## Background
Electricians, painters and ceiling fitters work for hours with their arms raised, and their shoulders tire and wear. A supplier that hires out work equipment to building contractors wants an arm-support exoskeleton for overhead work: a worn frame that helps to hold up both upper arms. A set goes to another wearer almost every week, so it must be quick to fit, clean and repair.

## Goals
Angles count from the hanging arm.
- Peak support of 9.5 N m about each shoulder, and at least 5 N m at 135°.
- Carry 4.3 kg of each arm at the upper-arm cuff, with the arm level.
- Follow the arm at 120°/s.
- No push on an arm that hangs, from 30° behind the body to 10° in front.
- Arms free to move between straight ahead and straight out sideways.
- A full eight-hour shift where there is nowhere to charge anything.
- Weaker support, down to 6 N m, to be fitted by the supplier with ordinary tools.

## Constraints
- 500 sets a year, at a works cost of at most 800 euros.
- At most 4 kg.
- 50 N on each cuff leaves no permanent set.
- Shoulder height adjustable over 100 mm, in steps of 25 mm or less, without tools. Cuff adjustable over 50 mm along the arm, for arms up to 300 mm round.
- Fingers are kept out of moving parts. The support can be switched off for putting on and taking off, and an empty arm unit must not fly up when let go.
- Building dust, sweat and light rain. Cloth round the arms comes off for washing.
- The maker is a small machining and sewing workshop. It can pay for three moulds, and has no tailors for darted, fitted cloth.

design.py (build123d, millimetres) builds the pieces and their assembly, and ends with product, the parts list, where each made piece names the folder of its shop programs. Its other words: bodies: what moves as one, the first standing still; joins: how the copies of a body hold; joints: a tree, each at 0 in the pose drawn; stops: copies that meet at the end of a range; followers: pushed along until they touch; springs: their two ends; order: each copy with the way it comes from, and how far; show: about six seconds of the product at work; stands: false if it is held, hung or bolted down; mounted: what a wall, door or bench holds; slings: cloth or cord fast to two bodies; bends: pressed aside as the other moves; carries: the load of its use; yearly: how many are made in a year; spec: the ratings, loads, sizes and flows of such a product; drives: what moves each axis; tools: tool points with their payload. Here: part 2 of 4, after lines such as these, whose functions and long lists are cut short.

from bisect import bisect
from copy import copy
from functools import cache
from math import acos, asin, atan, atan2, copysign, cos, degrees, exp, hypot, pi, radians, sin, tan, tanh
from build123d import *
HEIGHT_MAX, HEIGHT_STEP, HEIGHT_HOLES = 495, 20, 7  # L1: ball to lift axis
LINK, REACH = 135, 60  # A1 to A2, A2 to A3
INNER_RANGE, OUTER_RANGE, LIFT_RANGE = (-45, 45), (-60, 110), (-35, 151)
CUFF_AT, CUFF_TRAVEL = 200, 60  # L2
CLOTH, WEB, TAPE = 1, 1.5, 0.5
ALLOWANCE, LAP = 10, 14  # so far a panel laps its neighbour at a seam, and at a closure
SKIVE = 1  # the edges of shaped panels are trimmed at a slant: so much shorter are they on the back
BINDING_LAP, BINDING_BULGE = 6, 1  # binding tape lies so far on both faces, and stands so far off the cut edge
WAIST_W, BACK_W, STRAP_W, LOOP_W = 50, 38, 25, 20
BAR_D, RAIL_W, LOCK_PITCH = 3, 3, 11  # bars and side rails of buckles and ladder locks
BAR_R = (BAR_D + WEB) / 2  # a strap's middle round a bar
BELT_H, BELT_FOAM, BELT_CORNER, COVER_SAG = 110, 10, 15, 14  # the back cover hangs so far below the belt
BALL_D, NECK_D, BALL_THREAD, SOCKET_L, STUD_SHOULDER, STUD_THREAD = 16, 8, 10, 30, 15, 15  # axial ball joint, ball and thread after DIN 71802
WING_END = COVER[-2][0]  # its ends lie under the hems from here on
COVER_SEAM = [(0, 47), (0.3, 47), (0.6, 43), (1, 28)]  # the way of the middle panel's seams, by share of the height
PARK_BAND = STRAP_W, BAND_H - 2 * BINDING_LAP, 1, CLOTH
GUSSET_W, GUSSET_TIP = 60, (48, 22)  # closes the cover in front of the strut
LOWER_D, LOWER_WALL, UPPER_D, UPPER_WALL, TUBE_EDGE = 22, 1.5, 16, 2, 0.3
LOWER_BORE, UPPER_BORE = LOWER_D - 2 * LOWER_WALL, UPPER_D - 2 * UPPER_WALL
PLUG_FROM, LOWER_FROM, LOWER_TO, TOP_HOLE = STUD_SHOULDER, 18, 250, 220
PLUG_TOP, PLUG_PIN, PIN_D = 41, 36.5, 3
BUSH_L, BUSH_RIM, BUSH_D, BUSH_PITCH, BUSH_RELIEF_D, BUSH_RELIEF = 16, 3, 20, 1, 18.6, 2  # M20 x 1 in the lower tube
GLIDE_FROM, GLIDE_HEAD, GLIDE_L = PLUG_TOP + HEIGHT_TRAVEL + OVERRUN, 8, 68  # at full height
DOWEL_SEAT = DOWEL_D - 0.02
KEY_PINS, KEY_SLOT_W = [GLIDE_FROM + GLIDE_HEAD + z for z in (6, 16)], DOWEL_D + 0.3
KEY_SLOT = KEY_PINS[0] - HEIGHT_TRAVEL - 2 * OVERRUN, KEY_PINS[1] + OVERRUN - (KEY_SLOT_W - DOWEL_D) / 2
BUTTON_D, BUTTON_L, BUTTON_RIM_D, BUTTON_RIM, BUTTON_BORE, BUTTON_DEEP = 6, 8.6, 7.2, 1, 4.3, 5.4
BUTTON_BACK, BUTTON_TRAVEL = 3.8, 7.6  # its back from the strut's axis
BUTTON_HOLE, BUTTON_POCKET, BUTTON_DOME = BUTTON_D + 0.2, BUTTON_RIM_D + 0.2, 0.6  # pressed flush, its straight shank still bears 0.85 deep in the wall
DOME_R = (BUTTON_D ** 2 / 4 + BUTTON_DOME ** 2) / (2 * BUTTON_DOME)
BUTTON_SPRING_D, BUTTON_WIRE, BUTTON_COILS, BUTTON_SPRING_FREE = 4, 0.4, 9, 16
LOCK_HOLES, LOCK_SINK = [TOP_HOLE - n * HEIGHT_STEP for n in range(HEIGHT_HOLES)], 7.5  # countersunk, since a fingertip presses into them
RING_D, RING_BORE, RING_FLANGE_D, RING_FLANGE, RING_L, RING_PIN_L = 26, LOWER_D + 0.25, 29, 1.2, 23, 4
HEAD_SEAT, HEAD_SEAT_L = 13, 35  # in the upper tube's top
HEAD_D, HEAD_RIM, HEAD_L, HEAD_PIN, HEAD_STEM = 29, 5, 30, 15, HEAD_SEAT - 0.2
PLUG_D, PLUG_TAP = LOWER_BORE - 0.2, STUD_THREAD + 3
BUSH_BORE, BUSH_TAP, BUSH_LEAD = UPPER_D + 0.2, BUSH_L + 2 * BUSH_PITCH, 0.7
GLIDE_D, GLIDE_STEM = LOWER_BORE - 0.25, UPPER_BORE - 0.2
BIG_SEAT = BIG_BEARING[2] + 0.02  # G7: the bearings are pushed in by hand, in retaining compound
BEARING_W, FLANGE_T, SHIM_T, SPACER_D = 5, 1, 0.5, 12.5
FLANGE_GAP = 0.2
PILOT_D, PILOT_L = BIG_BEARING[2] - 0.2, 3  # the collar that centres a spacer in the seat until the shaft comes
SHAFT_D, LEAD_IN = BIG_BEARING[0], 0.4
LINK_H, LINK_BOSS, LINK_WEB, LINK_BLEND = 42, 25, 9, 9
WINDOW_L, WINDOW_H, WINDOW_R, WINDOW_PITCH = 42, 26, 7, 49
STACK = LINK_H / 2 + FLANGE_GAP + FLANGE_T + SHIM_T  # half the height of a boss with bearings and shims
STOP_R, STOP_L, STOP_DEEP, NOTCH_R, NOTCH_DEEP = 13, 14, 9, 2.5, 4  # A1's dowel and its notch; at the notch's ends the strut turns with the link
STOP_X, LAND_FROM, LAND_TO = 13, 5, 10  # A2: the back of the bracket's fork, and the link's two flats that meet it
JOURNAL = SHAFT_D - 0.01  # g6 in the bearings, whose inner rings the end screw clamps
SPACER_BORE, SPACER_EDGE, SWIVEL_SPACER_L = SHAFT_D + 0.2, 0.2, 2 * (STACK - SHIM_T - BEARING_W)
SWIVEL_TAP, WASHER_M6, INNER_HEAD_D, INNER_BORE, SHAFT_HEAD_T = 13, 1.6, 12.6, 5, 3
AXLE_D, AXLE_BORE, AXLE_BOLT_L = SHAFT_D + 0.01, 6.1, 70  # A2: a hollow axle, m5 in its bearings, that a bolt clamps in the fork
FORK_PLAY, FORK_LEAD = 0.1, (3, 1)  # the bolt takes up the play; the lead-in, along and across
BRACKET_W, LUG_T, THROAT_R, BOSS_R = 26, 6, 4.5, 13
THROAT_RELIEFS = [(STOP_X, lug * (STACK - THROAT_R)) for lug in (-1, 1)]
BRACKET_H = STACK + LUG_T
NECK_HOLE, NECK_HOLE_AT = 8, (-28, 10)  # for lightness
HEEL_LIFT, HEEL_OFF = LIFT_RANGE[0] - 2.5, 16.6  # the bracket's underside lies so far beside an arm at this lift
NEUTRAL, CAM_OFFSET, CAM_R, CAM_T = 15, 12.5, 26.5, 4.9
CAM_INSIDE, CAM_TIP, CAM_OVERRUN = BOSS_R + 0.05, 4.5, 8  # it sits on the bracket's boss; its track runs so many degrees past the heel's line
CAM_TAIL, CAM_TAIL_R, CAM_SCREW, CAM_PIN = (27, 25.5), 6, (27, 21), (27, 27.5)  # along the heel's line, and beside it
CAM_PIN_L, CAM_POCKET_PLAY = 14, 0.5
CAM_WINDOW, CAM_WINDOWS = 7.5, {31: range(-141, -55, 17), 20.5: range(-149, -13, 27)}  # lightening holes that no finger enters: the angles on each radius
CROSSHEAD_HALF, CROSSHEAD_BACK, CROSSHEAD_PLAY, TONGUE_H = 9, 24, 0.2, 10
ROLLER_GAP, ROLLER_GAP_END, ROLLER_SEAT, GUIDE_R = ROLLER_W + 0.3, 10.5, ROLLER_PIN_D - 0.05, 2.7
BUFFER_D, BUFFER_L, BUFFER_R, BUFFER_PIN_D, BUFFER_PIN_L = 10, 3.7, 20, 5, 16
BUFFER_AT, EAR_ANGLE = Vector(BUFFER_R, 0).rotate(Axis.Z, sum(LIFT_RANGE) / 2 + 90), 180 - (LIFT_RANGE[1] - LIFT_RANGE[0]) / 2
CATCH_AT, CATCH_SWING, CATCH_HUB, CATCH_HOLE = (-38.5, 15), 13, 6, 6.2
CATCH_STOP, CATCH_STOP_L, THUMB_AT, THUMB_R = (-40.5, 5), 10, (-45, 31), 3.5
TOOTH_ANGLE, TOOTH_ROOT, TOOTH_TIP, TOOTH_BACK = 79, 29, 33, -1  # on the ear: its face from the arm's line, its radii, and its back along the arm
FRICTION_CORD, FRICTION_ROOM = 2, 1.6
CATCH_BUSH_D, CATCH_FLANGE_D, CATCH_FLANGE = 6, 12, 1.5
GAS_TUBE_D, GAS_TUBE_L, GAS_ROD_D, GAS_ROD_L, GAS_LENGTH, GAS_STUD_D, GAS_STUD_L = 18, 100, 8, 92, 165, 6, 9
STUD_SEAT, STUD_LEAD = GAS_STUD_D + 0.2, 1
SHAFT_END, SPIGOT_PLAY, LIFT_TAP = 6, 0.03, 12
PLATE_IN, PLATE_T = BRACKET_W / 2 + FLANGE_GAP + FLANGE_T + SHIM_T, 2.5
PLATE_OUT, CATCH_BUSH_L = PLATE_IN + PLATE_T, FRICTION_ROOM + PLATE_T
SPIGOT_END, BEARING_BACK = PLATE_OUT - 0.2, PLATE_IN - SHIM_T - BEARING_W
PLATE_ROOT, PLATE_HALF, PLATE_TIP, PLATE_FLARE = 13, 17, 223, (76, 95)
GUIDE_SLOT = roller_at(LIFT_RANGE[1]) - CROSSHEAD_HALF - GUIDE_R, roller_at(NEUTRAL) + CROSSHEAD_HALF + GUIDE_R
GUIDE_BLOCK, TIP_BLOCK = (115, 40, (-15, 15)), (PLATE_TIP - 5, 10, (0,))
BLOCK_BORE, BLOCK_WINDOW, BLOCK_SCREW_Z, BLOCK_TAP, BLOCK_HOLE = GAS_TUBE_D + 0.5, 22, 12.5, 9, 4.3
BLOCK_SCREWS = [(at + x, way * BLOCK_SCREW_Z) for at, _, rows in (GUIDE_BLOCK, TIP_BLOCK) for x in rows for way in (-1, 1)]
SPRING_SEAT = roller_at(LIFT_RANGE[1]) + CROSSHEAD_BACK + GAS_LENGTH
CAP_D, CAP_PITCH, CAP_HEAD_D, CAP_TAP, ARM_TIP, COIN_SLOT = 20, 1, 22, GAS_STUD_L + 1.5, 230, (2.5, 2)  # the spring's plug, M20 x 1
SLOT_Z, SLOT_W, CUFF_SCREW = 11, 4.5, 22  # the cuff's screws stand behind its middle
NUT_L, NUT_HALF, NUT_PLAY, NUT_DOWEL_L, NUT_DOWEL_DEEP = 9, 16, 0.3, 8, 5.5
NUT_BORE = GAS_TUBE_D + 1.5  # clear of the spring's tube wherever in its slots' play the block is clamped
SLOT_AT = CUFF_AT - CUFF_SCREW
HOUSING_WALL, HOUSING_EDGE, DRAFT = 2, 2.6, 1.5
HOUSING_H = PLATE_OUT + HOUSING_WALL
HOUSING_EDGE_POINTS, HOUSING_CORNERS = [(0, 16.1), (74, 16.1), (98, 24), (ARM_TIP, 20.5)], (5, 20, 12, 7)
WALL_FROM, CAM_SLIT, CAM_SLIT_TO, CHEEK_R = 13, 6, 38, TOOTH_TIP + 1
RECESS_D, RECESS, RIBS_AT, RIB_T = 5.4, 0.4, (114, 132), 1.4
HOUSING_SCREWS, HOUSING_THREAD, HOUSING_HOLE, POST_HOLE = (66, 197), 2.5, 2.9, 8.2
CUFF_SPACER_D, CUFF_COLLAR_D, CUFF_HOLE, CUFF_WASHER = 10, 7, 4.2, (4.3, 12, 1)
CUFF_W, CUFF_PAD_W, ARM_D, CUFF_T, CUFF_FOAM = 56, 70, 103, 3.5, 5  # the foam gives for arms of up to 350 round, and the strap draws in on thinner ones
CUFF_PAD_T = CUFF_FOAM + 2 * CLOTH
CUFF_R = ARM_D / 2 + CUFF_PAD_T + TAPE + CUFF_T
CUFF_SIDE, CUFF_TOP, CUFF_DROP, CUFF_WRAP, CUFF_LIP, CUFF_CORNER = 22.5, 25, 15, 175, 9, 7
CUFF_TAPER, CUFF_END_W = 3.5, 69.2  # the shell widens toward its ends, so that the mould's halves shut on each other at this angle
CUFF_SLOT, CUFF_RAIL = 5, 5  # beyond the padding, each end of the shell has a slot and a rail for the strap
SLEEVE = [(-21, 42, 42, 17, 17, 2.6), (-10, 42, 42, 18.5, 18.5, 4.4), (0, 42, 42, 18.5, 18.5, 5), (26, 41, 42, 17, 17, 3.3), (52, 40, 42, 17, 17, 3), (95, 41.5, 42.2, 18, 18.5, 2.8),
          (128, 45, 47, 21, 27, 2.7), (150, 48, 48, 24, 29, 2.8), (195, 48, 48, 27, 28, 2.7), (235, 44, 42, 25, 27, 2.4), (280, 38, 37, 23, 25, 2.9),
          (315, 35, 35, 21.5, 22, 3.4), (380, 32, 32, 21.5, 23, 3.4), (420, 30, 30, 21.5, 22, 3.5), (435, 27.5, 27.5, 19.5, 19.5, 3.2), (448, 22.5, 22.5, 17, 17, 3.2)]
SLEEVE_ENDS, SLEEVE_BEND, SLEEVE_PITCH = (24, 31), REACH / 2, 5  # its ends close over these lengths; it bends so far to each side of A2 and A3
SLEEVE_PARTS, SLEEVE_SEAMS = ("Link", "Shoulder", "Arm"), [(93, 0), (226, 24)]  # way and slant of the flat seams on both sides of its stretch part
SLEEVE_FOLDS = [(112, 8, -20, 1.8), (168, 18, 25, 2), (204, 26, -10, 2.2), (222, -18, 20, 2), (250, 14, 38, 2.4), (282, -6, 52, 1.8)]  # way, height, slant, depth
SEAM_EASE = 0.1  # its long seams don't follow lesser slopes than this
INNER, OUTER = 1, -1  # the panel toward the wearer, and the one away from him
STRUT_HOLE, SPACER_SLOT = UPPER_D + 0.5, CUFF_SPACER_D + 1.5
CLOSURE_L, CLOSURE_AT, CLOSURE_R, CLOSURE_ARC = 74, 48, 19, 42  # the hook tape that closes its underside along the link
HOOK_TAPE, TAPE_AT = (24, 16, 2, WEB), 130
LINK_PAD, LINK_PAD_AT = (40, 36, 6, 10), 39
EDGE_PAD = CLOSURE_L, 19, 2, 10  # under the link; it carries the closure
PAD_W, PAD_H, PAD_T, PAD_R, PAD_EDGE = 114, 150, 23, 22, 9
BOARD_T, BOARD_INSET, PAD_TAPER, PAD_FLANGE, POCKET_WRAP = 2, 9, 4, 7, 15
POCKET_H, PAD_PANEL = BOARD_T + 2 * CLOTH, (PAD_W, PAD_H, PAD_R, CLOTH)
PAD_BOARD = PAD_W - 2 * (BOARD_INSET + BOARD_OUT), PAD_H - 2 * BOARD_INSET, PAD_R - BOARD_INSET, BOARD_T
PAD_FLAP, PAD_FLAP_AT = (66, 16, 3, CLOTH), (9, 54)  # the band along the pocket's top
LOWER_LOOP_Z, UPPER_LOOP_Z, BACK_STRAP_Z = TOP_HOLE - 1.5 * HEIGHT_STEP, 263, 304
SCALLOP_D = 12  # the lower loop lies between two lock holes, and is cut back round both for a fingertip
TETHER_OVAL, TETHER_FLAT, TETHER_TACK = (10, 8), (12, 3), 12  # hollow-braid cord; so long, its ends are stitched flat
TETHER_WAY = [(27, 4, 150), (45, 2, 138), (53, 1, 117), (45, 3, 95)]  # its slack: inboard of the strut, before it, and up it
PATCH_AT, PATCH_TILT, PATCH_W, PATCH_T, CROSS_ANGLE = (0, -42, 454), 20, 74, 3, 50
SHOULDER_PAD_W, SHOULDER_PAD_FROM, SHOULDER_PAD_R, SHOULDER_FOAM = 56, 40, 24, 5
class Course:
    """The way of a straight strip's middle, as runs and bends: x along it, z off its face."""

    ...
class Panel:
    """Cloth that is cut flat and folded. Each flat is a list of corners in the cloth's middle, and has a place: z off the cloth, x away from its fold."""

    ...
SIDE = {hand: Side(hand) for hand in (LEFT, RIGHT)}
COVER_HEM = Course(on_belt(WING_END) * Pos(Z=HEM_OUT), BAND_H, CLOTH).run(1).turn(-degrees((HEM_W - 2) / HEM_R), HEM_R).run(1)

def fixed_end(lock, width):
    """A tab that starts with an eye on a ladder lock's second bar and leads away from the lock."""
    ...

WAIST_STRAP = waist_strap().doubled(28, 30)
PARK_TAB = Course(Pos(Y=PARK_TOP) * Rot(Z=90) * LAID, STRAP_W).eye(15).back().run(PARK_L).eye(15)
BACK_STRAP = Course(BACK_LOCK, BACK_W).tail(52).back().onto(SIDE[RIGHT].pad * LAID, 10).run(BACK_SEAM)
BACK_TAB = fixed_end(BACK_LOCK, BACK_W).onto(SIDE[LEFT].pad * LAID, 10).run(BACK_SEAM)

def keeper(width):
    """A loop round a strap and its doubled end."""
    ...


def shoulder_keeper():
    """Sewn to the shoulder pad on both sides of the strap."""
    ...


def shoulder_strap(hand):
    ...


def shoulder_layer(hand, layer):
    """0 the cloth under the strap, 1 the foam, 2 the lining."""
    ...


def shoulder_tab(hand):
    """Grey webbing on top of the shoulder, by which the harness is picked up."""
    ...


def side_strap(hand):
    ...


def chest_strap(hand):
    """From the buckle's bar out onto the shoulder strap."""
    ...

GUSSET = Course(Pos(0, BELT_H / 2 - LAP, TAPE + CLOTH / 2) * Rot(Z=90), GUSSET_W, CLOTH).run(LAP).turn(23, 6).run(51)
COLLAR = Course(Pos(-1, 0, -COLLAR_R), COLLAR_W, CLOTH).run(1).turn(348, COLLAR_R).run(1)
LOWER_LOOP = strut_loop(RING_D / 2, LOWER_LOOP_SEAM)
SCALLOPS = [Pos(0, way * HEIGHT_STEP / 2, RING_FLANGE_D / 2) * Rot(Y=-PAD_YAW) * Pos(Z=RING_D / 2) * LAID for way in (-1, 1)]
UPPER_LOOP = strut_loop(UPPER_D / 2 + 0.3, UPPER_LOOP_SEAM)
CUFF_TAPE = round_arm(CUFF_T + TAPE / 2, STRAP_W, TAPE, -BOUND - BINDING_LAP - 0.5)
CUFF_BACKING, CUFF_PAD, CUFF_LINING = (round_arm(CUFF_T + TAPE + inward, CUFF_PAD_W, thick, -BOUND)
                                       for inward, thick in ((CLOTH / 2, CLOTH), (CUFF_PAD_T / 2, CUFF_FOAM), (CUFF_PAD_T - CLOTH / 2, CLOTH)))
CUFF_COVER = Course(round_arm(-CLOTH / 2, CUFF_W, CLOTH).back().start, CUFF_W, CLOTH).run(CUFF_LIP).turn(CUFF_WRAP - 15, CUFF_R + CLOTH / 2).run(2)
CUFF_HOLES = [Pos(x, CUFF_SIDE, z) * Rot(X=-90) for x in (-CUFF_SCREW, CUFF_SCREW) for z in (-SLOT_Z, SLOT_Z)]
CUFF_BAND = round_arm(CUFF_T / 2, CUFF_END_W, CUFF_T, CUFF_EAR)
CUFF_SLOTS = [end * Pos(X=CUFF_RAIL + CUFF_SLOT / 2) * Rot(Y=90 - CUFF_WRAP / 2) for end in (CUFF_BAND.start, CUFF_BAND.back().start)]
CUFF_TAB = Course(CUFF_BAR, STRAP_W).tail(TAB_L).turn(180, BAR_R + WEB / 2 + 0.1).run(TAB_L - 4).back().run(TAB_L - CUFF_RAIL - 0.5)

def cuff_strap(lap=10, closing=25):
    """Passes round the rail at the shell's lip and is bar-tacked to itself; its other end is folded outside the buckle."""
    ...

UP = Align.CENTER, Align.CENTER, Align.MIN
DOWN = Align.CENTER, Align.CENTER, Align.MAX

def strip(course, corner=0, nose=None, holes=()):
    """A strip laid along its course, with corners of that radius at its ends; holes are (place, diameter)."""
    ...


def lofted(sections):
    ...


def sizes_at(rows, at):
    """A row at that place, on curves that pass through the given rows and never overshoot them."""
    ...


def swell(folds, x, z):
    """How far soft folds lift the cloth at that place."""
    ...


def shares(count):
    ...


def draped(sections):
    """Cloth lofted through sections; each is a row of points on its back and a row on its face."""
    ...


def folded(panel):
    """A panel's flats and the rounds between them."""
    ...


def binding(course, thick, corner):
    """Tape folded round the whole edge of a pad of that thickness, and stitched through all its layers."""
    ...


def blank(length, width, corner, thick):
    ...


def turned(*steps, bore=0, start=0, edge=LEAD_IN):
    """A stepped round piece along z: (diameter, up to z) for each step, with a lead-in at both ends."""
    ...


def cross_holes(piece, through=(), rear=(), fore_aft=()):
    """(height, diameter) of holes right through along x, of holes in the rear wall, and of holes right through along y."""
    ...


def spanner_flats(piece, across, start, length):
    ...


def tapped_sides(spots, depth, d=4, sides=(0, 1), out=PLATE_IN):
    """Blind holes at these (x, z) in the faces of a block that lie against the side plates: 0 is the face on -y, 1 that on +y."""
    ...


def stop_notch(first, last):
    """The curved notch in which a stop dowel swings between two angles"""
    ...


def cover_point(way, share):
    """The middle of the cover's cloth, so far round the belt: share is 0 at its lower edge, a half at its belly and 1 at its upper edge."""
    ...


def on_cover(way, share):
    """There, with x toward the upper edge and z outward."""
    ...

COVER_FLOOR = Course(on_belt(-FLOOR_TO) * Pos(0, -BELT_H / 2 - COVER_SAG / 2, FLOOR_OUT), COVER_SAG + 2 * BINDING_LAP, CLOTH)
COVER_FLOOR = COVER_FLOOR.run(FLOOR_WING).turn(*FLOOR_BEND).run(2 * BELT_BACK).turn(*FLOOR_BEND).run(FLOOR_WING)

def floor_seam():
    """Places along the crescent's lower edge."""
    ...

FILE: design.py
def make_cover_floor():
    offcut = lofted([place * Pos(Y=-COVER_SAG) * Face.make_rect(2 * COVER_SAG, 4 * CLOTH, Plane.YZ) for place in floor_seam()])
    with BuildPart() as piece:
        add(strip(COVER_FLOOR))
        add(offcut, mode=Mode.SUBTRACT)
    return piece.part


def make_cover_binding():
    """Tape folded over the cover's upper edge from hem to hem, and stitched through."""
    def section(way):
        edge = on_cover(way, 1)
        run = 0.01 / (edge.origin - cover_point(way, 0.99)).length
        laps = [on_cover(way, 1 - run * BINDING_LAP * share) for share in (1, 0.6, 0.3, 0.1)]
        doubled, = sizes_at([(0, CLOTH), (COVER_SEAM[-1][1] + 1.5 * ALLOWANCE, CLOTH), (COVER_SEAM[-1][1] + 3 * ALLOWANCE, 0), (WING_END, 0)], abs(way))
        return [[*(lap.origin + lap.z_dir * half for lap in laps),
                 *(edge.origin + edge.x_dir * (half + TAPE) * sin(turn) + edge.z_dir * ((half + doubled / 2) * cos(turn) - doubled / 2) for turn in (pi / 8, pi / 2, 7 * pi / 8)),
                 *(lap.origin - lap.z_dir * (half + doubled) for lap in laps[::-1])] for half in (CLOTH / 2, CLOTH / 2 + TAPE)]

    return draped([section((2 * share - 1) * WING_END) for share in shares(94)])


def make_cover_hem():
    return strip(COVER_HEM)


def make_parking_band():
    return blank(*PARK_BAND)


def make_cover_gusset():
    return strip(GUSSET, nose=GUSSET_TIP)


def make_cover_loop():
    return strip(COLLAR)


def make_waist_strap():
    return strip(WAIST_STRAP)


def make_waist_keeper():
    return strip(keeper(WAIST_W))


def make_parking_tab():
    return strip(PARK_TAB)


# =====================================================================================================
# Strut

HEAD_TOP = -STACK  # the head's shoulder, from the link's middle
UPPER_TO = HEIGHT_MAX + HEAD_TOP - HEAD_RIM
HEAD_FROM, HEAD_PIN_Z = HEAD_TOP - HEAD_RIM - HEAD_L, HEAD_TOP - HEAD_RIM - HEAD_PIN


def make_foot_plug():
    with BuildPart() as piece:
        add(turned((LOWER_D, LOWER_FROM), (PLUG_D, PLUG_TOP), start=PLUG_FROM, bore=8.5))
        with Locations((0, 0, PLUG_FROM)):
            Cylinder(BALL_THREAD / 2, PLUG_TAP, align=UP, mode=Mode.SUBTRACT)  # M10 for the ball stud
    return cross_holes(piece.part, through=[(PLUG_PIN, PIN_D)])


def key_slot():
    """On the lower tube's front."""
    with BuildSketch(Plane.XZ.offset(-LOWER_D / 2)) as slot, Locations((0, sum(KEY_SLOT) / 2)):
        SlotCenterToCenter(KEY_SLOT[1] - KEY_SLOT[0], KEY_SLOT_W, rotation=90)
    return slot.sketch.face()


def make_lower_tube():
    with BuildPart() as piece:
        add(turned((LOWER_D, LOWER_TO), start=LOWER_FROM, bore=LOWER_BORE, edge=TUBE_EDGE))
        with Locations((0, 0, LOWER_TO)):
            Cylinder(BUSH_D / 2, BUSH_TAP, align=DOWN, mode=Mode.SUBTRACT)  # M20 x 1
        extrude(key_slot(), 2 * LOWER_WALL, (0, -1, 0), mode=Mode.SUBTRACT)
        with Locations(*(Pos(0, -LOWER_D / 2, z) * Rot(X=90) for z in LOCK_HOLES)):
            CounterSinkHole(BUTTON_HOLE / 2, LOCK_SINK / 2, 2 * LOWER_WALL, 90)
    return cross_holes(piece.part, through=[(PLUG_PIN, PIN_D), (LOWER_LOOP_Z, PIN_D)])


def make_loop_ring():
    """Pinned on the lower tube between two lock holes, and cut back round both for a fingertip"""
    half = RING_L / 2
    ring = turned((RING_FLANGE_D, RING_FLANGE - half), (RING_D, half - RING_FLANGE), (RING_FLANGE_D, half), start=-half, bore=RING_BORE, edge=SPACER_EDGE)
    return cross_holes(ring, through=[(0, PIN_D)], rear=[(way * HEIGHT_STEP / 2, SCALLOP_D) for way in (-1, 1)])


def make_guide_bush():
    with BuildPart() as piece:
        add(turned((BUSH_D, LOWER_TO - BUSH_RELIEF), (BUSH_RELIEF_D, LOWER_TO), (LOWER_D, LOWER_TO + BUSH_RIM), start=LOWER_TO - BUSH_L, edge=0))
        chamfer(piece.edges().sort_by(Axis.Z)[0], BUSH_LEAD)
        chamfer(piece.edges().sort_by(Axis.Z)[-1], LEAD_IN)
        with Locations((0, 0, LOWER_TO)):
            Hole(BUSH_BORE / 2)
    return spanner_flats(piece.part, BUSH_D, LOWER_TO, BUSH_RIM)


def make_upper_tube():
    with BuildPart() as piece:
        add(turned((UPPER_D, UPPER_TO), start=GLIDE_FROM + GLIDE_HEAD, bore=UPPER_BORE, edge=0))
        with Locations((0, 0, UPPER_TO)):
            Cylinder(HEAD_SEAT / 2, HEAD_SEAT_L, align=DOWN, mode=Mode.SUBTRACT)
    return cross_holes(piece.part, through=[(UPPER_TO - HEAD_PIN, PIN_D)], rear=[(TOP_HOLE, BUTTON_HOLE)], fore_aft=[(z, DOWEL_SEAT) for z in KEY_PINS])


def make_glide_plug():
    """Slides in the lower tube, and houses the lock button"""
    with BuildPart() as piece:
        add(turned((GLIDE_D, GLIDE_FROM + GLIDE_HEAD), (GLIDE_STEM, GLIDE_FROM + GLIDE_L), start=GLIDE_FROM))
        with Locations(Pos(0, BUTTON_TRAVEL - BUTTON_BACK, TOP_HOLE) * Rot(X=90)):
            Cylinder(BUTTON_POCKET / 2, UPPER_D, align=UP, mode=Mode.SUBTRACT)
    return cross_holes(piece.part, fore_aft=[(z, DOWEL_SEAT) for z in KEY_PINS])


def make_lock_button():
    with BuildPart() as piece:
        with BuildSketch(Plane.XZ):
            with BuildLine():
                side = Polyline((0, BUTTON_L), (0, 0), (BUTTON_RIM_D / 2, 0), (BUTTON_RIM_D / 2, BUTTON_RIM), (BUTTON_D / 2, BUTTON_RIM), (BUTTON_D / 2, BUTTON_L - BUTTON_DOME))
                RadiusArc(side @ 0, side @ 1, DOME_R)
            make_face()
        revolve(axis=Axis.Z)
        Cylinder(BUTTON_BORE / 2, BUTTON_DEEP, align=UP, mode=Mode.SUBTRACT)
    return piece.part


def make_button_spring():
    return turned((BUTTON_SPRING_D, BUTTON_TRAVEL + BUTTON_DEEP), bore=BUTTON_SPRING_D - 2 * BUTTON_WIRE, edge=0)


def make_strut_head():
    with BuildPart() as piece:
        add(turned((HEAD_STEM, HEAD_TOP - HEAD_RIM), (HEAD_D, HEAD_TOP), start=HEAD_FROM, bore=SHAFT_D))
        extrude(stop_notch(*INNER_RANGE).moved(Pos(Z=HEAD_TOP)), NOTCH_DEEP, (0, 0, -1), mode=Mode.SUBTRACT)
    return cross_holes(piece.part, through=[(HEAD_PIN_Z, PIN_D)])


# =====================================================================================================
# Shoulder linkage

INNER_STACK = STACK - SHIM_T  # the end screw's washer lies on the upper bearing's inner ring
INNER_SHAFT_TOP = INNER_STACK - 0.5  # short of the stack, so that the screw clamps it


def make_inner_shaft():
    """Its head bears on the end of the strut head's stem and takes the end screw's pull; the pin only keys it."""
    with BuildPart() as piece:
        add(turned((INNER_HEAD_D, HEAD_FROM), (JOURNAL, INNER_SHAFT_TOP), start=HEAD_FROM - SHAFT_HEAD_T, bore=INNER_BORE))
        with Locations((0, 0, INNER_SHAFT_TOP)):
            Cylinder(6 / 2, SWIVEL_TAP, align=DOWN, mode=Mode.SUBTRACT)  # M6
    return cross_holes(piece.part, through=[(HEAD_PIN_Z, PIN_D)])


def make_outer_axle():
    """Pressed through the link's bearings, with the far inner ring on the anvil. Both its ends stand proud of them, so that nothing loose lies in the fork."""
    with BuildPart() as piece:
        add(turned((AXLE_D, STACK - SHIM_T), (SPACER_D, STACK), start=FORK_PLAY - STACK, edge=0))
        chamfer(piece.edges().sort_by(Axis.Z)[0], LEAD_IN)
        Hole(AXLE_BORE / 2)
    return piece.part


def bearing_spacer(length):
    return turned((SPACER_D, -PILOT_L / 2), (PILOT_D, PILOT_L / 2), (SPACER_D, length / 2), start=-length / 2, bore=SPACER_BORE, edge=SPACER_EDGE)


def make_swivel_spacer():
    return bearing_spacer(SWIVEL_SPACER_L)


def link_plan():
    """The right link from above; the left one is the same, turned over. A flat on the outer boss ends A2's travel each way."""
    def on_boss(y, side):
        """Where a line from a flat's edge touches the boss."""
        edge = Vector(STOP_X, y)
        return tuple((edge.normalized() * LINK_BOSS / 2).rotate(Axis.Z, side * degrees(acos(LINK_BOSS / 2 / edge.length))))[:2]

    straight, folded = OUTER_RANGE
    into_web = (LINK_WEB / 4 - STOP_X * sin(radians(folded))) / cos(radians(folded))
    with BuildSketch() as plan:
        with Locations((0, 0), (LINK, 0)):
            Circle(LINK_BOSS / 2)
        with Locations(Pos(X=LINK) * Rot(Z=straight)):
            Polygon((0, 0), on_boss(-LAND_TO, -1), (STOP_X, -LAND_TO), (STOP_X, -LAND_FROM), on_boss(-LAND_FROM, 1), align=None)
        with Locations(Pos(X=LINK) * Rot(Z=folded)):
            Polygon((0, 0), on_boss(LAND_FROM, -1), (STOP_X, LAND_FROM), (STOP_X, into_web), align=None)
        Rectangle(LINK, LINK_WEB, align=(Align.MIN, Align.CENTER))
        fillet([v for v in plan.vertices() if abs(abs(v.Y) - LINK_WEB / 2) < 0.01], LINK_BLEND)
    return plan.face()


def link_windows():
    with BuildSketch() as windows:
        with Locations((LINK / 2, 0)), GridLocations(WINDOW_PITCH, 0, 2, 1):
            RectangleRounded(WINDOW_L, WINDOW_H, WINDOW_R)
    return windows.sketch


def mouths(piece, d):
    return [e for e in piece.edges().filter_by(GeomType.CIRCLE) if abs(e.radius - d / 2) < 0.01 and e.is_closed]


def make_shoulder_link():
    with BuildPart() as piece:
        extrude(link_plan(), LINK_H / 2, both=True)
        with Locations((0, 0), (LINK, 0)):
            Hole(BIG_SEAT / 2)  # right through, for two flanged bearings
        chamfer(mouths(piece, BIG_SEAT), LEAD_IN)
        extrude(Plane.XZ * link_windows(), LINK_WEB, both=True, mode=Mode.SUBTRACT)
        with Locations((STOP_R, 0, -LINK_H / 2), (STOP_R, 0, LINK_H / 2)):
            Cylinder(DOWEL_SEAT / 2, 2 * STOP_DEEP, mode=Mode.SUBTRACT)
    return piece.part


def by_heel(along, beside):
    """From the lift axis, in the bracket's side view: so far along an arm at the heel's lift, and so far toward the bracket."""
    return Vector(along, -beside).rotate(Axis.Z, HEEL_LIFT - 90)


def polar(radius, angle):
    return Vector(radius, 0).rotate(Axis.Z, angle)


def touching(point, centre, radius, side):
    """Where a line from the point touches a circle."""
    out = Vector(point) - Vector(centre)
    return Vector(centre) + (out.normalized() * radius).rotate(Axis.Z, side * degrees(acos(radius / out.length)))


def bracket_profile(reliefs=THROAT_RELIEFS):
    """From the side: the fork for the link, and the neck and boss of the lift axis, round which the housing's walls swing."""
    axis, rear, beside = Vector(REACH, 0), -BRACKET_W / 2, HEEL_OFF - THROAT_R
    along = ((BOSS_R + THROAT_R) ** 2 - beside ** 2) ** 0.5
    hollow, notch, shoulder = axis + by_heel(along, beside), axis + by_heel(along, HEEL_OFF), (STOP_X + 1, BRACKET_H)
    heel = notch.X + (BRACKET_H + notch.Y) * tan(radians(HEEL_LIFT)), -BRACKET_H
    with BuildSketch() as profile:
        with BuildLine():
            back = Polyline(touching(shoulder, axis, BOSS_R, -1), shoulder, (rear, BRACKET_H), (rear, -BRACKET_H), heel, notch)
            throat = TangentArc(notch, axis + (hollow - axis).normalized() * BOSS_R, tangent=back % 1)
            ThreePointArc(throat @ 1, (REACH + BOSS_R, 0), back @ 0)
        make_face()
        Rectangle(2 * STOP_X, 2 * STACK, mode=Mode.SUBTRACT)
        Polygon((rear, -STACK - FORK_LEAD[1]), (rear + FORK_LEAD[0], -STACK), (rear + FORK_LEAD[0], STACK), (rear, STACK + FORK_LEAD[1]), align=None, mode=Mode.SUBTRACT)
        for centre in reliefs:
            with Locations(centre):
                Circle(THROAT_R, mode=Mode.SUBTRACT)
    return profile.face()


def cam_tail():
    """About the lift axis."""
    tail, rim = by_heel(*CAM_TAIL), polar(CAM_R + CAM_OFFSET, HEEL_LIFT - CAM_OVERRUN - 90)
    root = polar(CAM_INSIDE, HEEL_LIFT - 120)
    with BuildSketch() as outline:
        with BuildLine():
            sides = Polyline(touching(rim, tail, CAM_TAIL_R, -1), rim, (0, 0), root, touching(root, tail, CAM_TAIL_R, 1))
            TangentArc(sides @ 1, sides @ 0, tangent=sides % 1)
        make_face()
    return outline.face()


def cam_pocket():
    """For the tail, in the bracket's side; it runs out through the underside."""
    with BuildSketch() as pocket:
        add(cam_tail())
        offset(amount=CAM_POCKET_PLAY)
        split(bisect_by=Plane(by_heel(0, HEEL_OFF / 2), z_dir=by_heel(0, 1)))
    return pocket.face()


# right through the bracket, from the lift axis
BRACKET_HOLES = [(BUFFER_AT, BUFFER_PIN_D), (by_heel(*CAM_PIN), PIN_D), (Vector(CATCH_STOP), PIN_D), (Vector(NECK_HOLE_AT), NECK_HOLE)]
BRACKET_THREADS = [(by_heel(*CAM_SCREW), 4), (Vector(CATCH_AT), 4)]  # M4


def make_shoulder_bracket():
    side_view = Plane(Pos(X=REACH) * Plane.XZ.location)
    with BuildPart() as piece:
        extrude(Plane.XZ * bracket_profile(), BRACKET_W / 2, both=True)
        with BuildSketch():
            Rectangle(BRACKET_W, BRACKET_W, align=(Align.MAX, Align.CENTER))
            Circle(BRACKET_W / 2, mode=Mode.SUBTRACT)
        extrude(amount=REACH, both=True, mode=Mode.SUBTRACT)
        extrude(side_view.offset(-CAM_T / 2) * cam_pocket(), BRACKET_W, (0, -1, 0), mode=Mode.SUBTRACT)
        with BuildSketch(side_view):
            Circle(BIG_SEAT / 2)
            for centre, d in BRACKET_HOLES + BRACKET_THREADS:
                with Locations(centre):
                    Circle(d / 2)
        extrude(amount=BRACKET_W, both=True, mode=Mode.SUBTRACT)
        Hole(AXLE_BORE / 2)
        chamfer(mouths(piece, BIG_SEAT) + [e for e in mouths(piece, AXLE_BORE) if abs(e.arc_center.Z) > STACK + 1], LEAD_IN)
    return piece.part


def make_buffer():
    return turned((BUFFER_D, BUFFER_L), bore=BUFFER_PIN_D, edge=0)


def cam_profile():
    """From the side, about the lift axis. It is open toward the bracket's neck, and slides on along the boss."""
    dwell = CAM_R + CAM_OFFSET
    with BuildSketch() as profile:
        Circle(dwell)
        Polygon((0, 0), *(polar(2 * dwell, lift - 90) for lift in (HEEL_LIFT - CAM_OVERRUN, NEUTRAL)), align=None, mode=Mode.INTERSECT)
        with Locations(Rot(Z=NEUTRAL) * Pos(Y=-CAM_OFFSET) * Rot(Z=90)):
            Circle(CAM_R)
        Polygon((0, 0), (CAM_TIP, 0), (CAM_TIP, dwell), (-dwell, dwell), by_heel(*CAM_SCREW), polar(CAM_INSIDE, HEEL_LIFT - 120), align=None, mode=Mode.SUBTRACT)
        add(cam_tail())
        Circle(CAM_INSIDE, mode=Mode.SUBTRACT)
    return profile.face()


CAM_HOLES = [(by_heel(*CAM_PIN), PIN_D), (by_heel(*CAM_SCREW), BLOCK_HOLE),
             *((polar(radius, angle), CAM_WINDOW) for radius, angles in CAM_WINDOWS.items() for angle in angles)]


def make_cam():
    """The boss takes the roller's thrust and a pin the torque; a screw holds it on its pocket's floor."""
    with BuildPart() as piece:
        extrude(cam_profile(), CAM_T / 2, both=True)
        for centre, d in CAM_HOLES:
            with Locations(centre):
                Hole(d / 2)
    return piece.part


def on_tooth(radius):
    """A point of the tooth's face with the arm hanging, in the bracket's side view. The face is square to the catch's pull, so that no load opens it."""
    middle = polar((TOOTH_ROOT + TOOTH_TIP) / 2, -90 - TOOTH_ANGLE)
    outward = (middle - Vector(CATCH_AT)).normalized().rotate(Axis.Z, -90)
    return middle + outward * (radius - middle.length) / outward.dot(middle.normalized())


def catch_outline():
    """Hooked in, about its own pivot. Its stop pin meets one side of a larger hole when on, and the other when off."""
    pivot, play = Vector(CATCH_AT), Vector(0, -0.3)
    nose, throat = on_tooth(TOOTH_ROOT + 0.4) + play - pivot, on_tooth(TOOTH_TIP + 1) + play - pivot
    stop = Vector(CATCH_STOP) - pivot
    swung = stop.rotate(Axis.Z, CATCH_SWING)
    with BuildSketch() as outline:
        Polygon((-CATCH_HUB, 0), (-7.5, -13), (-1, -27), (5, -28), nose - Vector(0, 2), nose, throat, (4, -14), (4, 0), align=None)
        fillet([v for v in outline.vertices() if v.Y < -10 and v.X < 0 or v.Y < -26], 4)
        Circle(CATCH_HUB)
        SlotCenterPoint((Vector(THUMB_AT) - pivot) / 2, Vector(THUMB_AT) - pivot, 2 * THUMB_R)
        Circle(CATCH_HOLE / 2, mode=Mode.SUBTRACT)
        with Locations((stop + swung) / 2):
            Circle((PIN_D + (swung - stop).length) / 2, mode=Mode.SUBTRACT)
    return outline.face()


def make_lift_catch():
    with BuildPart() as piece:
        extrude(catch_outline(), PLATE_T / 2, both=True)
    return piece.part


def make_friction_ring():
    with BuildPart() as piece:
        Torus((CATCH_BUSH_D + FRICTION_CORD) / 2, FRICTION_CORD / 2)
    return piece.part


def make_catch_bush():
    """The screw clamps it on the bracket, and its length sets the O-ring's squeeze."""
    return turned((CATCH_BUSH_D, CATCH_BUSH_L), (CATCH_FLANGE_D, CATCH_BUSH_L + CATCH_FLANGE), bore=CUFF_HOLE, edge=SPACER_EDGE)


# =====================================================================================================
# Arm unit


def make_lift_shaft():
    spigot = SHAFT_END - SPIGOT_PLAY
    with BuildPart() as piece:
        add(turned((spigot, -PLATE_IN), (JOURNAL, PLATE_IN), (spigot, SPIGOT_END), start=-SPIGOT_END))
        with Locations(Pos(Z=SPIGOT_END), Rot(X=180) * Pos(Z=SPIGOT_END)):
            Cylinder(4 / 2, LIFT_TAP, align=DOWN, mode=Mode.SUBTRACT)  # M4
    return piece.part


def make_lift_spacer():
    return bearing_spacer(2 * BEARING_BACK)

def roller_gap():
    """From above: the crosshead's fork."""
    with BuildSketch() as gap, Locations((ROLLER_GAP_END, 0)):
        RectangleRounded(3 * CROSSHEAD_HALF, ROLLER_GAP, GUIDE_R, align=(Align.MAX, Align.CENTER))
    return gap.face()


def make_crosshead():
    """Carries the roller on the gas spring's stud. Its tongues run in the side plates, greased, and keep all side load off the spring."""
    with BuildPart() as piece:
        with Locations((-CROSSHEAD_HALF, 0)):
            Box(CROSSHEAD_HALF + CROSSHEAD_BACK, 2 * (PLATE_IN - CROSSHEAD_PLAY), 2 * CROSSHEAD_HALF, align=(Align.MIN, Align.CENTER, Align.CENTER))
        Box(2 * CROSSHEAD_HALF, 2 * SPIGOT_END, TONGUE_H)
        extrude(roller_gap(), CROSSHEAD_HALF, both=True, mode=Mode.SUBTRACT)
        Cylinder(ROLLER_SEAT / 2, 2 * SPIGOT_END, rotation=(90, 0, 0), mode=Mode.SUBTRACT)
        Cylinder(STUD_SEAT / 2, 2 * CROSSHEAD_BACK, rotation=(0, 90, 0), mode=Mode.SUBTRACT)
        chamfer([e for e in mouths(piece, STUD_SEAT) if e.arc_center.X > ROLLER_GAP_END + 1], STUD_LEAD)
    return piece.part


def tie_block(block, bore):
    _, length, rows = block
    with BuildPart() as piece:
        Box(length, 2 * PLATE_IN, 2 * PLATE_HALF)
        Cylinder(bore / 2, length, rotation=(0, 90, 0), mode=Mode.SUBTRACT)
        add(tapped_sides([(x, way * BLOCK_SCREW_Z) for x in rows for way in (-1, 1)], BLOCK_TAP), mode=Mode.SUBTRACT)  # M4
    return piece.part


def make_guide_block():
    """Leads the gas spring's stud into the crosshead."""
    with BuildPart() as piece:
        add(tie_block(GUIDE_BLOCK, BLOCK_BORE))
        chamfer(max(mouths(piece, BLOCK_BORE), key=lambda e: e.arc_center.X), LEAD_IN)
        for turn in 0, 90:
            Cylinder(BLOCK_WINDOW / 2, 2 * PLATE_HALF, rotation=(turn, 0, 0), mode=Mode.SUBTRACT)
    return piece.part


def make_tip_block():
    return tie_block(TIP_BLOCK, CAP_D)  # M20 x 1


def make_spring_plug():
    """Screwed on the spring's rod; a coin turns it."""
    with BuildPart() as piece:
        add(turned((CAP_D, PLATE_TIP - BUSH_RELIEF), (BUSH_RELIEF_D, PLATE_TIP), (CAP_HEAD_D, ARM_TIP), start=SPRING_SEAT, edge=BUSH_LEAD))
        with Locations((0, 0, SPRING_SEAT)):
            Cylinder(GAS_STUD_D / 2, CAP_TAP, align=UP, mode=Mode.SUBTRACT)  # M6
        with Locations((0, 0, ARM_TIP)):
            Box(CAP_HEAD_D, *COIN_SLOT, align=DOWN, mode=Mode.SUBTRACT)
    return piece.part


def guide_slot():
    with BuildSketch() as slot, Locations((sum(GUIDE_SLOT) / 2, 0)):
        RectangleRounded(GUIDE_SLOT[1] - GUIDE_SLOT[0], TONGUE_H + CROSSHEAD_PLAY, GUIDE_R)
    return slot.face()


def plate_ear():
    """On the side plate's lower edge: hollowed for the buffer, with the catch's tooth at its end."""
    root, tip = (on_tooth(radius).rotate(Axis.Z, 90) for radius in (TOOTH_ROOT - 1, TOOTH_TIP + 1))
    with BuildSketch() as ear:
        Circle(TOOTH_TIP)
        Polygon(root, tip, (TOOTH_TIP, tip.Y), (TOOTH_TIP, 0), align=None, mode=Mode.SUBTRACT)
        Circle(TOOTH_ROOT)
        with Locations((TOOTH_BACK, 0)):
            Rectangle(WALL_FROM - 0.6 - TOOTH_BACK, 2 * TOOTH_TIP, align=(Align.MIN, Align.MAX), mode=Mode.INTERSECT)
        with BuildLine(mode=Mode.PRIVATE) as track:
            CenterArc((0, 0), BUFFER_R, -EAR_ANGLE, -45)
        SlotArc(track.wire(), BUFFER_D, mode=Mode.SUBTRACT)
    return ear.face()


def make_side_plate():
    edge = [(0, PLATE_ROOT), (PLATE_FLARE[0], PLATE_ROOT), (PLATE_FLARE[1], PLATE_HALF), (PLATE_TIP, PLATE_HALF)]
    with BuildPart() as piece:
        with BuildSketch() as outline:
            Polygon(*((x, -y) for x, y in edge), *edge[::-1], align=None)
            fillet(outline.vertices().group_by(Axis.X)[-1], 5)
            Circle(PLATE_ROOT)
            add([plate_ear(), plate_ear().mirror(Plane.XZ)])
            fillet([outline.vertices().sort_by_distance((WALL_FROM, way * PLATE_ROOT, 0))[0] for way in (-1, 1)], 1.5)
            Circle(SHAFT_END / 2, mode=Mode.SUBTRACT)
            add(guide_slot(), mode=Mode.SUBTRACT)
            with Locations(*BLOCK_SCREWS):
                Circle(BLOCK_HOLE / 2, mode=Mode.SUBTRACT)
            with Locations(*((x, 0) for x in HOUSING_SCREWS)):
                Circle(HOUSING_THREAD / 2, mode=Mode.SUBTRACT)  # M2.5
            with Locations((SLOT_AT, -SLOT_Z), (SLOT_AT, SLOT_Z)):
                SlotOverall(CUFF_TRAVEL + CUFF_HOLE, SLOT_W, mode=Mode.SUBTRACT)
        extrude(amount=PLATE_T)
    return piece.part


def housing_body(inset):
    """The housing's outside, or the room in it."""
    with BuildPart() as body:
        with BuildSketch() as outline:
            Polygon(*((x, -y) for x, y in HOUSING_EDGE_POINTS), *HOUSING_EDGE_POINTS[::-1], align=None)
            for (x, _), radius in zip(HOUSING_EDGE_POINTS, HOUSING_CORNERS):
                fillet([v for v in outline.vertices() if abs(v.X - x) < 0.01], radius)
            if inset:
                offset(amount=-inset)
        extrude(amount=HOUSING_H - inset)
        draft(body.faces().filter_by(Axis.Z, reverse=True), Plane.XY, DRAFT)
        fillet(body.edges().group_by(Axis.Z)[-1], HOUSING_EDGE - inset)
        if not inset:
            with BuildSketch(Plane.XY.offset(PLATE_OUT)):
                Circle(CHEEK_R)
                split(bisect_by=Plane.YZ.offset(WALL_FROM), keep=Keep.BOTTOM)
            extrude(amount=HOUSING_WALL, taper=DRAFT)
    return body.part


def housing_openings():
    """Recessed holes for its own screws, holes that clear the side plate's screws, and the slots for the cuff's spacers."""
    screws = [(x, 0) for x in HOUSING_SCREWS]
    top = Plane.XY.offset(HOUSING_H)
    with BuildPart() as openings:
        with BuildSketch(top), Locations(*screws):
            Circle(RECESS_D / 2)
        extrude(amount=-RECESS)
        with BuildSketch(top):
            with Locations((0, 0), *BLOCK_SCREWS[:-2]):
                Circle(POST_HOLE / 2)
            with Locations(*((x - POST_HOLE / 2, z) for x, z in BLOCK_SCREWS[-2:])):
                SlotCenterToCenter(POST_HOLE, POST_HOLE)
            with Locations(*screws):
                Circle(HOUSING_HOLE / 2)
            with Locations((SLOT_AT, -SLOT_Z), (SLOT_AT, SLOT_Z)):
                SlotCenterToCenter(CUFF_TRAVEL, CUFF_SPACER_D + 0.6)
        extrude(amount=-HOUSING_WALL)
    return openings.part


def housing_room():
    """What the mould's core forms: the room for the spring, open at the boss, at the cam and round the spring's plug, less the ribs that edge the side plate."""
    with BuildPart() as room:
        add(housing_body(HOUSING_WALL))
        with BuildSketch(Plane.XY.offset(PLATE_OUT)):
            with Locations(*((x, way * (PLATE_HALF + 10.3)) for x in RIBS_AT for way in (-1, 1))):
                Rectangle(RIB_T, 20)
        extrude(amount=-7, taper=1, mode=Mode.SUBTRACT)
        with BuildSketch(Plane.XZ):
            Polygon((-CHEEK_R - 5, 0), (CAM_SLIT_TO + 0.3, 0), (CAM_SLIT_TO, CAM_SLIT / 2), (WALL_FROM + 1, CAM_SLIT / 2), (WALL_FROM + 0.2, PLATE_OUT),
                    (-CHEEK_R - 2, PLATE_OUT), align=None)
        extrude(amount=CHEEK_R + 5, both=True)
        with BuildSketch(Plane.YZ.offset(ARM_TIP + 2)):
            Circle(CAP_HEAD_D / 2 + 0.3)
            split(bisect_by=Plane.ZX)
        extrude(amount=-3 * HOUSING_WALL)
    return room.part


def make_housing():
    with BuildPart() as piece:
        add(housing_body(0))
        add(housing_room(), mode=Mode.SUBTRACT)
        add(housing_openings(), mode=Mode.SUBTRACT)
    return piece.part


# =====================================================================================================
# Cuff

CUFF_DRAW = Pos(0, CUFF_SIDE + CUFF_R, -CUFF_DROP) * Rot(X=(CUFF_WRAP - 180) / 2)  # z: the way the shell leaves its mould
COLLAR_HOLE = CUFF_COLLAR_D + 0.1
PAD_HOLES = [(place, CUFF_WASHER[1] + 1) for place in CUFF_HOLES]
NUT_HOLES = [(0, -SLOT_Z), (0, SLOT_Z)]


def make_nut_block():
    """Takes the cuff's two M4 screws. It fills the room between the side plates, and two dowels in the far plate's slots keep it in line"""
    with BuildPart() as piece:
        with Locations((0, NUT_PLAY / 2)):
            Box(NUT_L, 2 * PLATE_IN - NUT_PLAY, 2 * NUT_HALF)
        Cylinder(NUT_BORE / 2, NUT_L, rotation=(0, 90, 0), mode=Mode.SUBTRACT)
        chamfer(max(mouths(piece, NUT_BORE), key=lambda e: e.arc_center.X), SPACER_EDGE)
        add(tapped_sides(NUT_HOLES, BLOCK_TAP, sides=[1]), mode=Mode.SUBTRACT)
        add(tapped_sides(NUT_HOLES, NUT_DOWEL_DEEP, DOWEL_SEAT, [0], PLATE_IN - NUT_PLAY), mode=Mode.SUBTRACT)
    return piece.part


def make_cuff_spacer():
    """Its collar passes through the shell, so that the screw clamps metal on metal"""
    return turned((CUFF_SPACER_D, CUFF_SIDE), (CUFF_COLLAR_D, CUFF_SIDE + CUFF_T), start=PLATE_OUT, bore=CUFF_HOLE, edge=SPACER_EDGE)


def cuff_taper():
    """The wedge that gives the shell's edges their draft."""
    with BuildPart() as wedge:
        with BuildSketch(Plane(CUFF_DRAW * Pos(Z=-CUFF_R - 1) * Rot(X=90))):
            Trapezoid(CUFF_W + 4 * CUFF_R * tan(radians(CUFF_TAPER)), 2 * CUFF_R, 90 + CUFF_TAPER, align=(Align.CENTER, Align.MIN))
        extrude(amount=2 * CUFF_R, both=True)
    return wedge.part


def strap_slot(place, depth=2 * CUFF_T):
    with BuildPart() as slot:
        with BuildSketch(Plane(place * Pos(Z=CUFF_T))):
            RectangleRounded(CUFF_SLOT, STRAP_W + 3, 1.2)
        extrude(amount=-depth)
    return slot.part


def make_cuff_shell(holes=CUFF_HOLES, slots=CUFF_SLOTS):
    with BuildPart() as piece:
        add(strip(CUFF_BAND, holes=[(place, COLLAR_HOLE) for place in holes]))
        add(cuff_taper(), mode=Mode.INTERSECT)
        for place in slots:
            add(strap_slot(place), mode=Mode.SUBTRACT)
    return piece.part


def make_cuff_tape():
    """Hook tape in the shell: the pad peels off it, for washing and to reach the screws"""
    return strip(CUFF_TAPE)


def make_cuff_backing():
    return strip(CUFF_BACKING, CUFF_CORNER, holes=PAD_HOLES)


def make_cuff_foam():
    return strip(CUFF_PAD, CUFF_CORNER, holes=PAD_HOLES)


def make_cuff_lining():
    return strip(CUFF_LINING, CUFF_CORNER)


def make_cuff_binding():
    return binding(CUFF_PAD, CUFF_PAD_T, CUFF_CORNER)


def make_cuff_cover():
    return strip(CUFF_COVER)


def make_cuff_tab():
    return strip(CUFF_TAB)


def make_cuff_strap():
    return strip(cuff_strap())


# =====================================================================================================
# Sleeve: one soft tube from the strut to the arm's tip, of stretch knit over the joints and of woven cloth over link and arm, all butted and flatlock-stitched.
# It is drawn over the arm unit like a sock, pulled down over the link and closed under it on hook tape, which grips the cloth's brushed back.
# The cuff is screwed on through its slots.


def round_corner(way, angle):
    """A place on a line that bends by this angle about z at the origin and leaves along x, so far past the corner."""
    radius, bent = SLEEVE_BEND / tan(radians(angle / 2)), max(0, min(2 * SLEEVE_BEND, SLEEVE_BEND - way))
    return Pos(SLEEVE_BEND, radius) * Rot(Z=-angle * bent / (2 * SLEEVE_BEND)) * Pos(way + bent - SLEEVE_BEND, -radius)


def on_sleeve(s, way):
    """The sleeve's middle so far from A1, in the bracket's frame."""
    if way < LINK + SLEEVE_BEND:
        return round_corner(way - LINK, s.hand * s.outer)
    return Pos(X=REACH) * Rot(X=90) * Rot(Z=s.lift - 90) * round_corner(way - LINK - REACH, s.lift - 90) * Rot(X=-90)


def sleeve_stations(inward):
    """The ways of the sections so far inside the cloth's face, each with the share of its thickness that the closing ends leave."""
    (start, *_), *_, (end, *_) = SLEEVE
    first, last, steps = start + SLEEVE_ENDS[0], end - SLEEVE_ENDS[1], [sin(share * pi / 2) for share in shares(10)[1:]]
    return [*((first - (SLEEVE_ENDS[0] - 1.25 * inward) * step, 1 - step ** 2) for step in steps[::-1]),
            *((first + share * (last - first), 1) for share in shares(round((last - first) / SLEEVE_PITCH))),
            *((last + (SLEEVE_ENDS[1] - 1.25 * inward) * step, 1 - step ** 2) for step in steps)]


def sleeve_across(s):
    """Half way between square to the link and square to the bracket: the sleeve is laid flat this way, and its long seams run along its outline."""
    return Vector(0, 1).rotate(Axis.Z, -s.hand * s.outer / 2)


def sleeve_row(s, face, way, closing, inward):
    """Points from the upper seam round that face to the lower seam."""
    (top, bottom, toward, away, fullness), onward = sizes_at(SLEEVE, way), sizes_at(SLEEVE, way + 1)
    place, points, fullness = Plane(on_sleeve(s, way)), [], fullness + (fullness - 2) * 2 * inward / toward  # the cloth is no thicker in the corners

    def seam(height, rise, short):
        slope, flatness = sleeve_across(s).dot(place.x_dir * rise - place.z_dir) / sleeve_across(s).dot(place.y_dir), closing * toward / height
        aside = toward * abs(slope * flatness) ** (1 / (fullness - 1)) * tanh(slope * closing / SEAM_EASE)
        return atan2(aside - closing * inward * slope + short, toward - inward)

    skive = s.hand * face * inward * SKIVE / (0.3 + 0.7 * closing)
    first, last = seam(top, onward[0] - top, skive), seam(bottom, bottom - onward[1], -skive) + s.hand * face * pi
    for turn in (first + share * (last - first) for share in shares(20)):
        y, z = (part / (abs(sin(turn)) ** fullness + abs(cos(turn)) ** fullness) ** (1 / fullness) for part in (sin(turn), cos(turn)))
        z *= (top if z > 0 else bottom) - inward
        y *= closing * ((toward if s.hand * y > 0 else away) - inward + swell(SLEEVE_FOLDS, way, z))
        points.append(place.from_local_coords((0, y, z)))
    return points


def sleeve_sections(hand, face):
    return list(zip(*([sleeve_row(SIDE[hand], face, *station, inward) for station in sleeve_stations(inward)] for inward in (CLOTH, 0))))


def sleeve_openings(hand, face):
    """For the strut, in the lower seam, and for the cuff's spacers."""
    s = SIDE[hand]
    with BuildPart() as openings:
        with Locations(s.bracket.inverse() * s.link * Pos(Z=-LINK_H / 2)):
            Cylinder(STRUT_HOLE / 2, LINK_H, align=DOWN)
        if face == INNER:
            with BuildSketch(*(Plane(s.bracket.inverse() * clamp) for clamp in s.clamps)):
                SlotCenterToCenter(CUFF_TRAVEL, SPACER_SLOT)
            extrude(amount=2 * CUFF_SIDE)
    return openings.part


@cache
def sleeve_half(hand, face):
    cloth, openings = draped(sleeve_sections(hand, face)), sleeve_openings(hand, face)
    with BuildPart() as half:
        add(cloth)
        add(openings, mode=Mode.SUBTRACT)
    return half.part


def between_seams(shape, hand, part, beyond=0):
    s, k = SIDE[hand], SLEEVE_PARTS.index(part)
    with BuildPart() as piece:
        add(shape)
        for n, (way, slant) in enumerate(SLEEVE_SEAMS):
            place = Plane(on_sleeve(s, way) * Rot(Y=-slant))
            seam = Plane(place.origin, z_dir=sleeve_across(s).cross(place.z_dir))
            if k in (n, n + 1):
                split(bisect_by=(seam if k > n else -seam).offset(-beyond))
    return piece.part.fix()


def make_sleeve(part, face, hand):
    return between_seams(sleeve_half(hand, face), hand, part)


CLOSURE = Course(Rot(Z=90) * Pos(Z=CLOSURE_R) * Rot(Y=CLOSURE_ARC / 2) * Pos(-1, 0, -CLOSURE_R), CLOSURE_L, TAPE).run(1).turn(CLOSURE_ARC, CLOSURE_R).run(1)
CLOSURE_SEAT = Pos(CLOSURE_AT, 0, CLOTH + TAPE / 2 - FLANGE_GAP - sizes_at(SLEEVE, CLOSURE_AT)[1])


def make_closure_tape():
    return strip(CLOSURE)


def make_hook_tape():
    return blank(*HOOK_TAPE)


def make_link_pad():
    return blank(*LINK_PAD)


def make_edge_pad():
    return blank(*EDGE_PAD)


# =====================================================================================================
# Back pads and harness


def cushion(inset):
    """The pad's outside, or its foam; z points to the wearer from the back panel."""
    margin = PAD_FLANGE + inset
    with BuildPart() as body:
        with BuildSketch():
            RectangleRounded(PAD_W - 2 * margin, PAD_H - 2 * margin, PAD_R - margin)
        extrude(amount=PAD_T - inset, taper=PAD_TAPER)
        fillet(body.edges().group_by(Axis.Z)[-1], PAD_EDGE - inset)
    return body.part


def make_pad_foam():
    return cushion(CLOTH)


def make_pad_cover():
    """Stretch mesh, drawn over the foam; its flat margin is bound in with the back panel."""
    with BuildPart() as piece:
        add(cushion(0))
        add(blank(*PAD_PANEL))
        add(cushion(CLOTH), mode=Mode.SUBTRACT)
        fillet(piece.faces().sort_by(Axis.Z)[0].inner_wires()[0].edges(), CLOTH)
    return piece.part


def make_pad_binding():
    return binding(Course(Pos(X=-PAD_W / 2), PAD_H).run(PAD_W), 2 * CLOTH, PAD_R)


def make_pad_panel():
    return blank(*PAD_PANEL)


def make_pad_board():
    return blank(*PAD_BOARD)


def pad_pocket():
    """Lies on the board, and is wrapped round its four edges."""
    width, height, corner, thick = PAD_BOARD
    rounds = [[Vector(x * (width / 2 - corner), y * (height / 2 - corner), thick + CLOTH / 2) + polar(corner, 90 * k + angle) for angle in range(0, 91, 15)]
              for k, (x, y) in enumerate(((1, 1), (-1, 1), (-1, -1), (1, -1)))]
    panel = Panel(*(point for points in rounds for point in points))
    for k, points in enumerate(rounds):
        panel.wrap(rounds[k - 1][-1], points[0], -180, (thick + CLOTH) / 2, POCKET_WRAP)
    return panel


def make_pad_pocket():
    return folded(pad_pocket())


def make_pad_flap():
    return blank(*PAD_FLAP)


def make_lower_loop():
    middle = (RING_D + WEB) / 2
    with BuildPart() as piece:
        add(strip(LOWER_LOOP))
        for place in SCALLOPS:
            for off in -3 * WEB, WEB:
                with BuildSketch(Plane(place * Pos(Z=off))):
                    Ellipse((middle + off) * tan(SCALLOP_D / 2 / middle), SCALLOP_D / 2)
            loft(mode=Mode.SUBTRACT)
    return piece.part


def make_upper_loop():
    return strip(UPPER_LOOP)


def make_back_strap():
    return strip(BACK_STRAP)


def make_back_tab():
    return strip(BACK_TAB)


def make_strap_keeper():
    return strip(keeper(BACK_W))


def make_shoulder_keeper():
    return strip(shoulder_keeper())


def make_cross_patch():
    with BuildPart() as piece:
        with BuildSketch() as outline:
            RegularPolygon(PATCH_W / 2, 8, major_radius=False, rotation=22.5)
            fillet(outline.vertices(), 12)
        extrude(amount=PATCH_T)
    return piece.part


def make_shoulder_strap(hand):
    return strip(shoulder_strap(hand))


def make_shoulder_cloth(hand):
    return strip(shoulder_layer(hand, 0), SHOULDER_PAD_R)


def make_shoulder_foam(hand):
    return strip(shoulder_layer(hand, 1), SHOULDER_PAD_R)


def make_shoulder_lining(hand):
    return strip(shoulder_layer(hand, 2), SHOULDER_PAD_R)


def make_shoulder_binding(hand):
    return binding(shoulder_layer(hand, 1), SHOULDER_FOAM + 2 * CLOTH, SHOULDER_PAD_R)


def make_shoulder_tab(hand):
    return strip(shoulder_tab(hand))


ANCHOR_TAB = fixed_end(Pos(), STRAP_W).run(24)


def make_anchor_tab():
    return strip(ANCHOR_TAB)


def make_side_strap(hand):
    return strip(side_strap(hand))


def make_chest_strap(hand):
    return strip(chest_strap(hand))


def make_tether(hand):
    """Hangs in a slack loop from the back pad to the belt's gusset; it keeps the pad from riding up."""
    s, (wide, thin) = SIDE[hand], TETHER_FLAT
    top = Plane(s.saddle * Pos(-hand * 16, LOWER_LOOP_Z - RING_L / 2, thin / 2) * Rot(Z=-90))
    foot = Plane(s.facet * GUSSET.end * Pos(-28, hand * 4, (CLOTH + thin) / 2) * Rot(Z=180 + hand * 45))
    way = Edge.make_spline([top.origin + top.x_dir * TETHER_TACK, *((s.strut * Pos(-hand * x, y, z)).position for x, y, z in TETHER_WAY), foot.origin - foot.x_dir * TETHER_TACK],
                           [top.x_dir, foot.x_dir])
    places = [(top.origin + top.x_dir * TETHER_TACK * share, top.x_dir, 0) for share in shares(3)[:-1]]
    places += [(way @ share, way % share, share) for share in shares(28)]
    places += [(foot.origin - foot.x_dir * TETHER_TACK * share, foot.x_dir, 1) for share in shares(3)[-2::-1]]
    sections = []
    for point, along, share in places:
        width, thick = sizes_at([(0, wide, thin), (0.04, wide, thin), (0.2, *TETHER_OVAL), (0.75, *TETHER_OVAL), (0.92, wide, thin), (1, wide, thin)], share)
        cut = Plane(point, x_dir=along.cross(top.z_dir * (1 - share) + foot.z_dir * share), z_dir=along)
        sections.append([[cut.from_local_coords((width / 2 * cos(radians(turn)), side * thick / 2 * sin(radians(turn)))) for turn in range(10, 180, 20)] for side in (-1, 1)])
    return draped(sections)


# =====================================================================================================
# Bought parts

BUCKLE_LOW, BUCKLE_T = -2.8, 9.6


def make_ladder_lock(width):
    inside = width + 1
    with BuildPart() as piece:
        with BuildSketch(Plane.XY.offset(-0.5)):
            with Locations((-1, 0)):
                RectangleRounded(31, inside + 2 * RAIL_W, 2.5)
        extrude(amount=7.8)
        with Locations((15, 0, 0)):
            Box(40, inside, 20, mode=Mode.SUBTRACT)
        Box(40, inside, 2 * (2 * BAR_R + WEB / 2), mode=Mode.SUBTRACT)  # the lip above this presses on the strap's tail
        with Locations((0, 0, BAR_R), (LOCK_PITCH, 0, BAR_R)):
            Cylinder(BAR_D / 2, inside + RAIL_W, rotation=(90, 0, 0))
    return piece.part
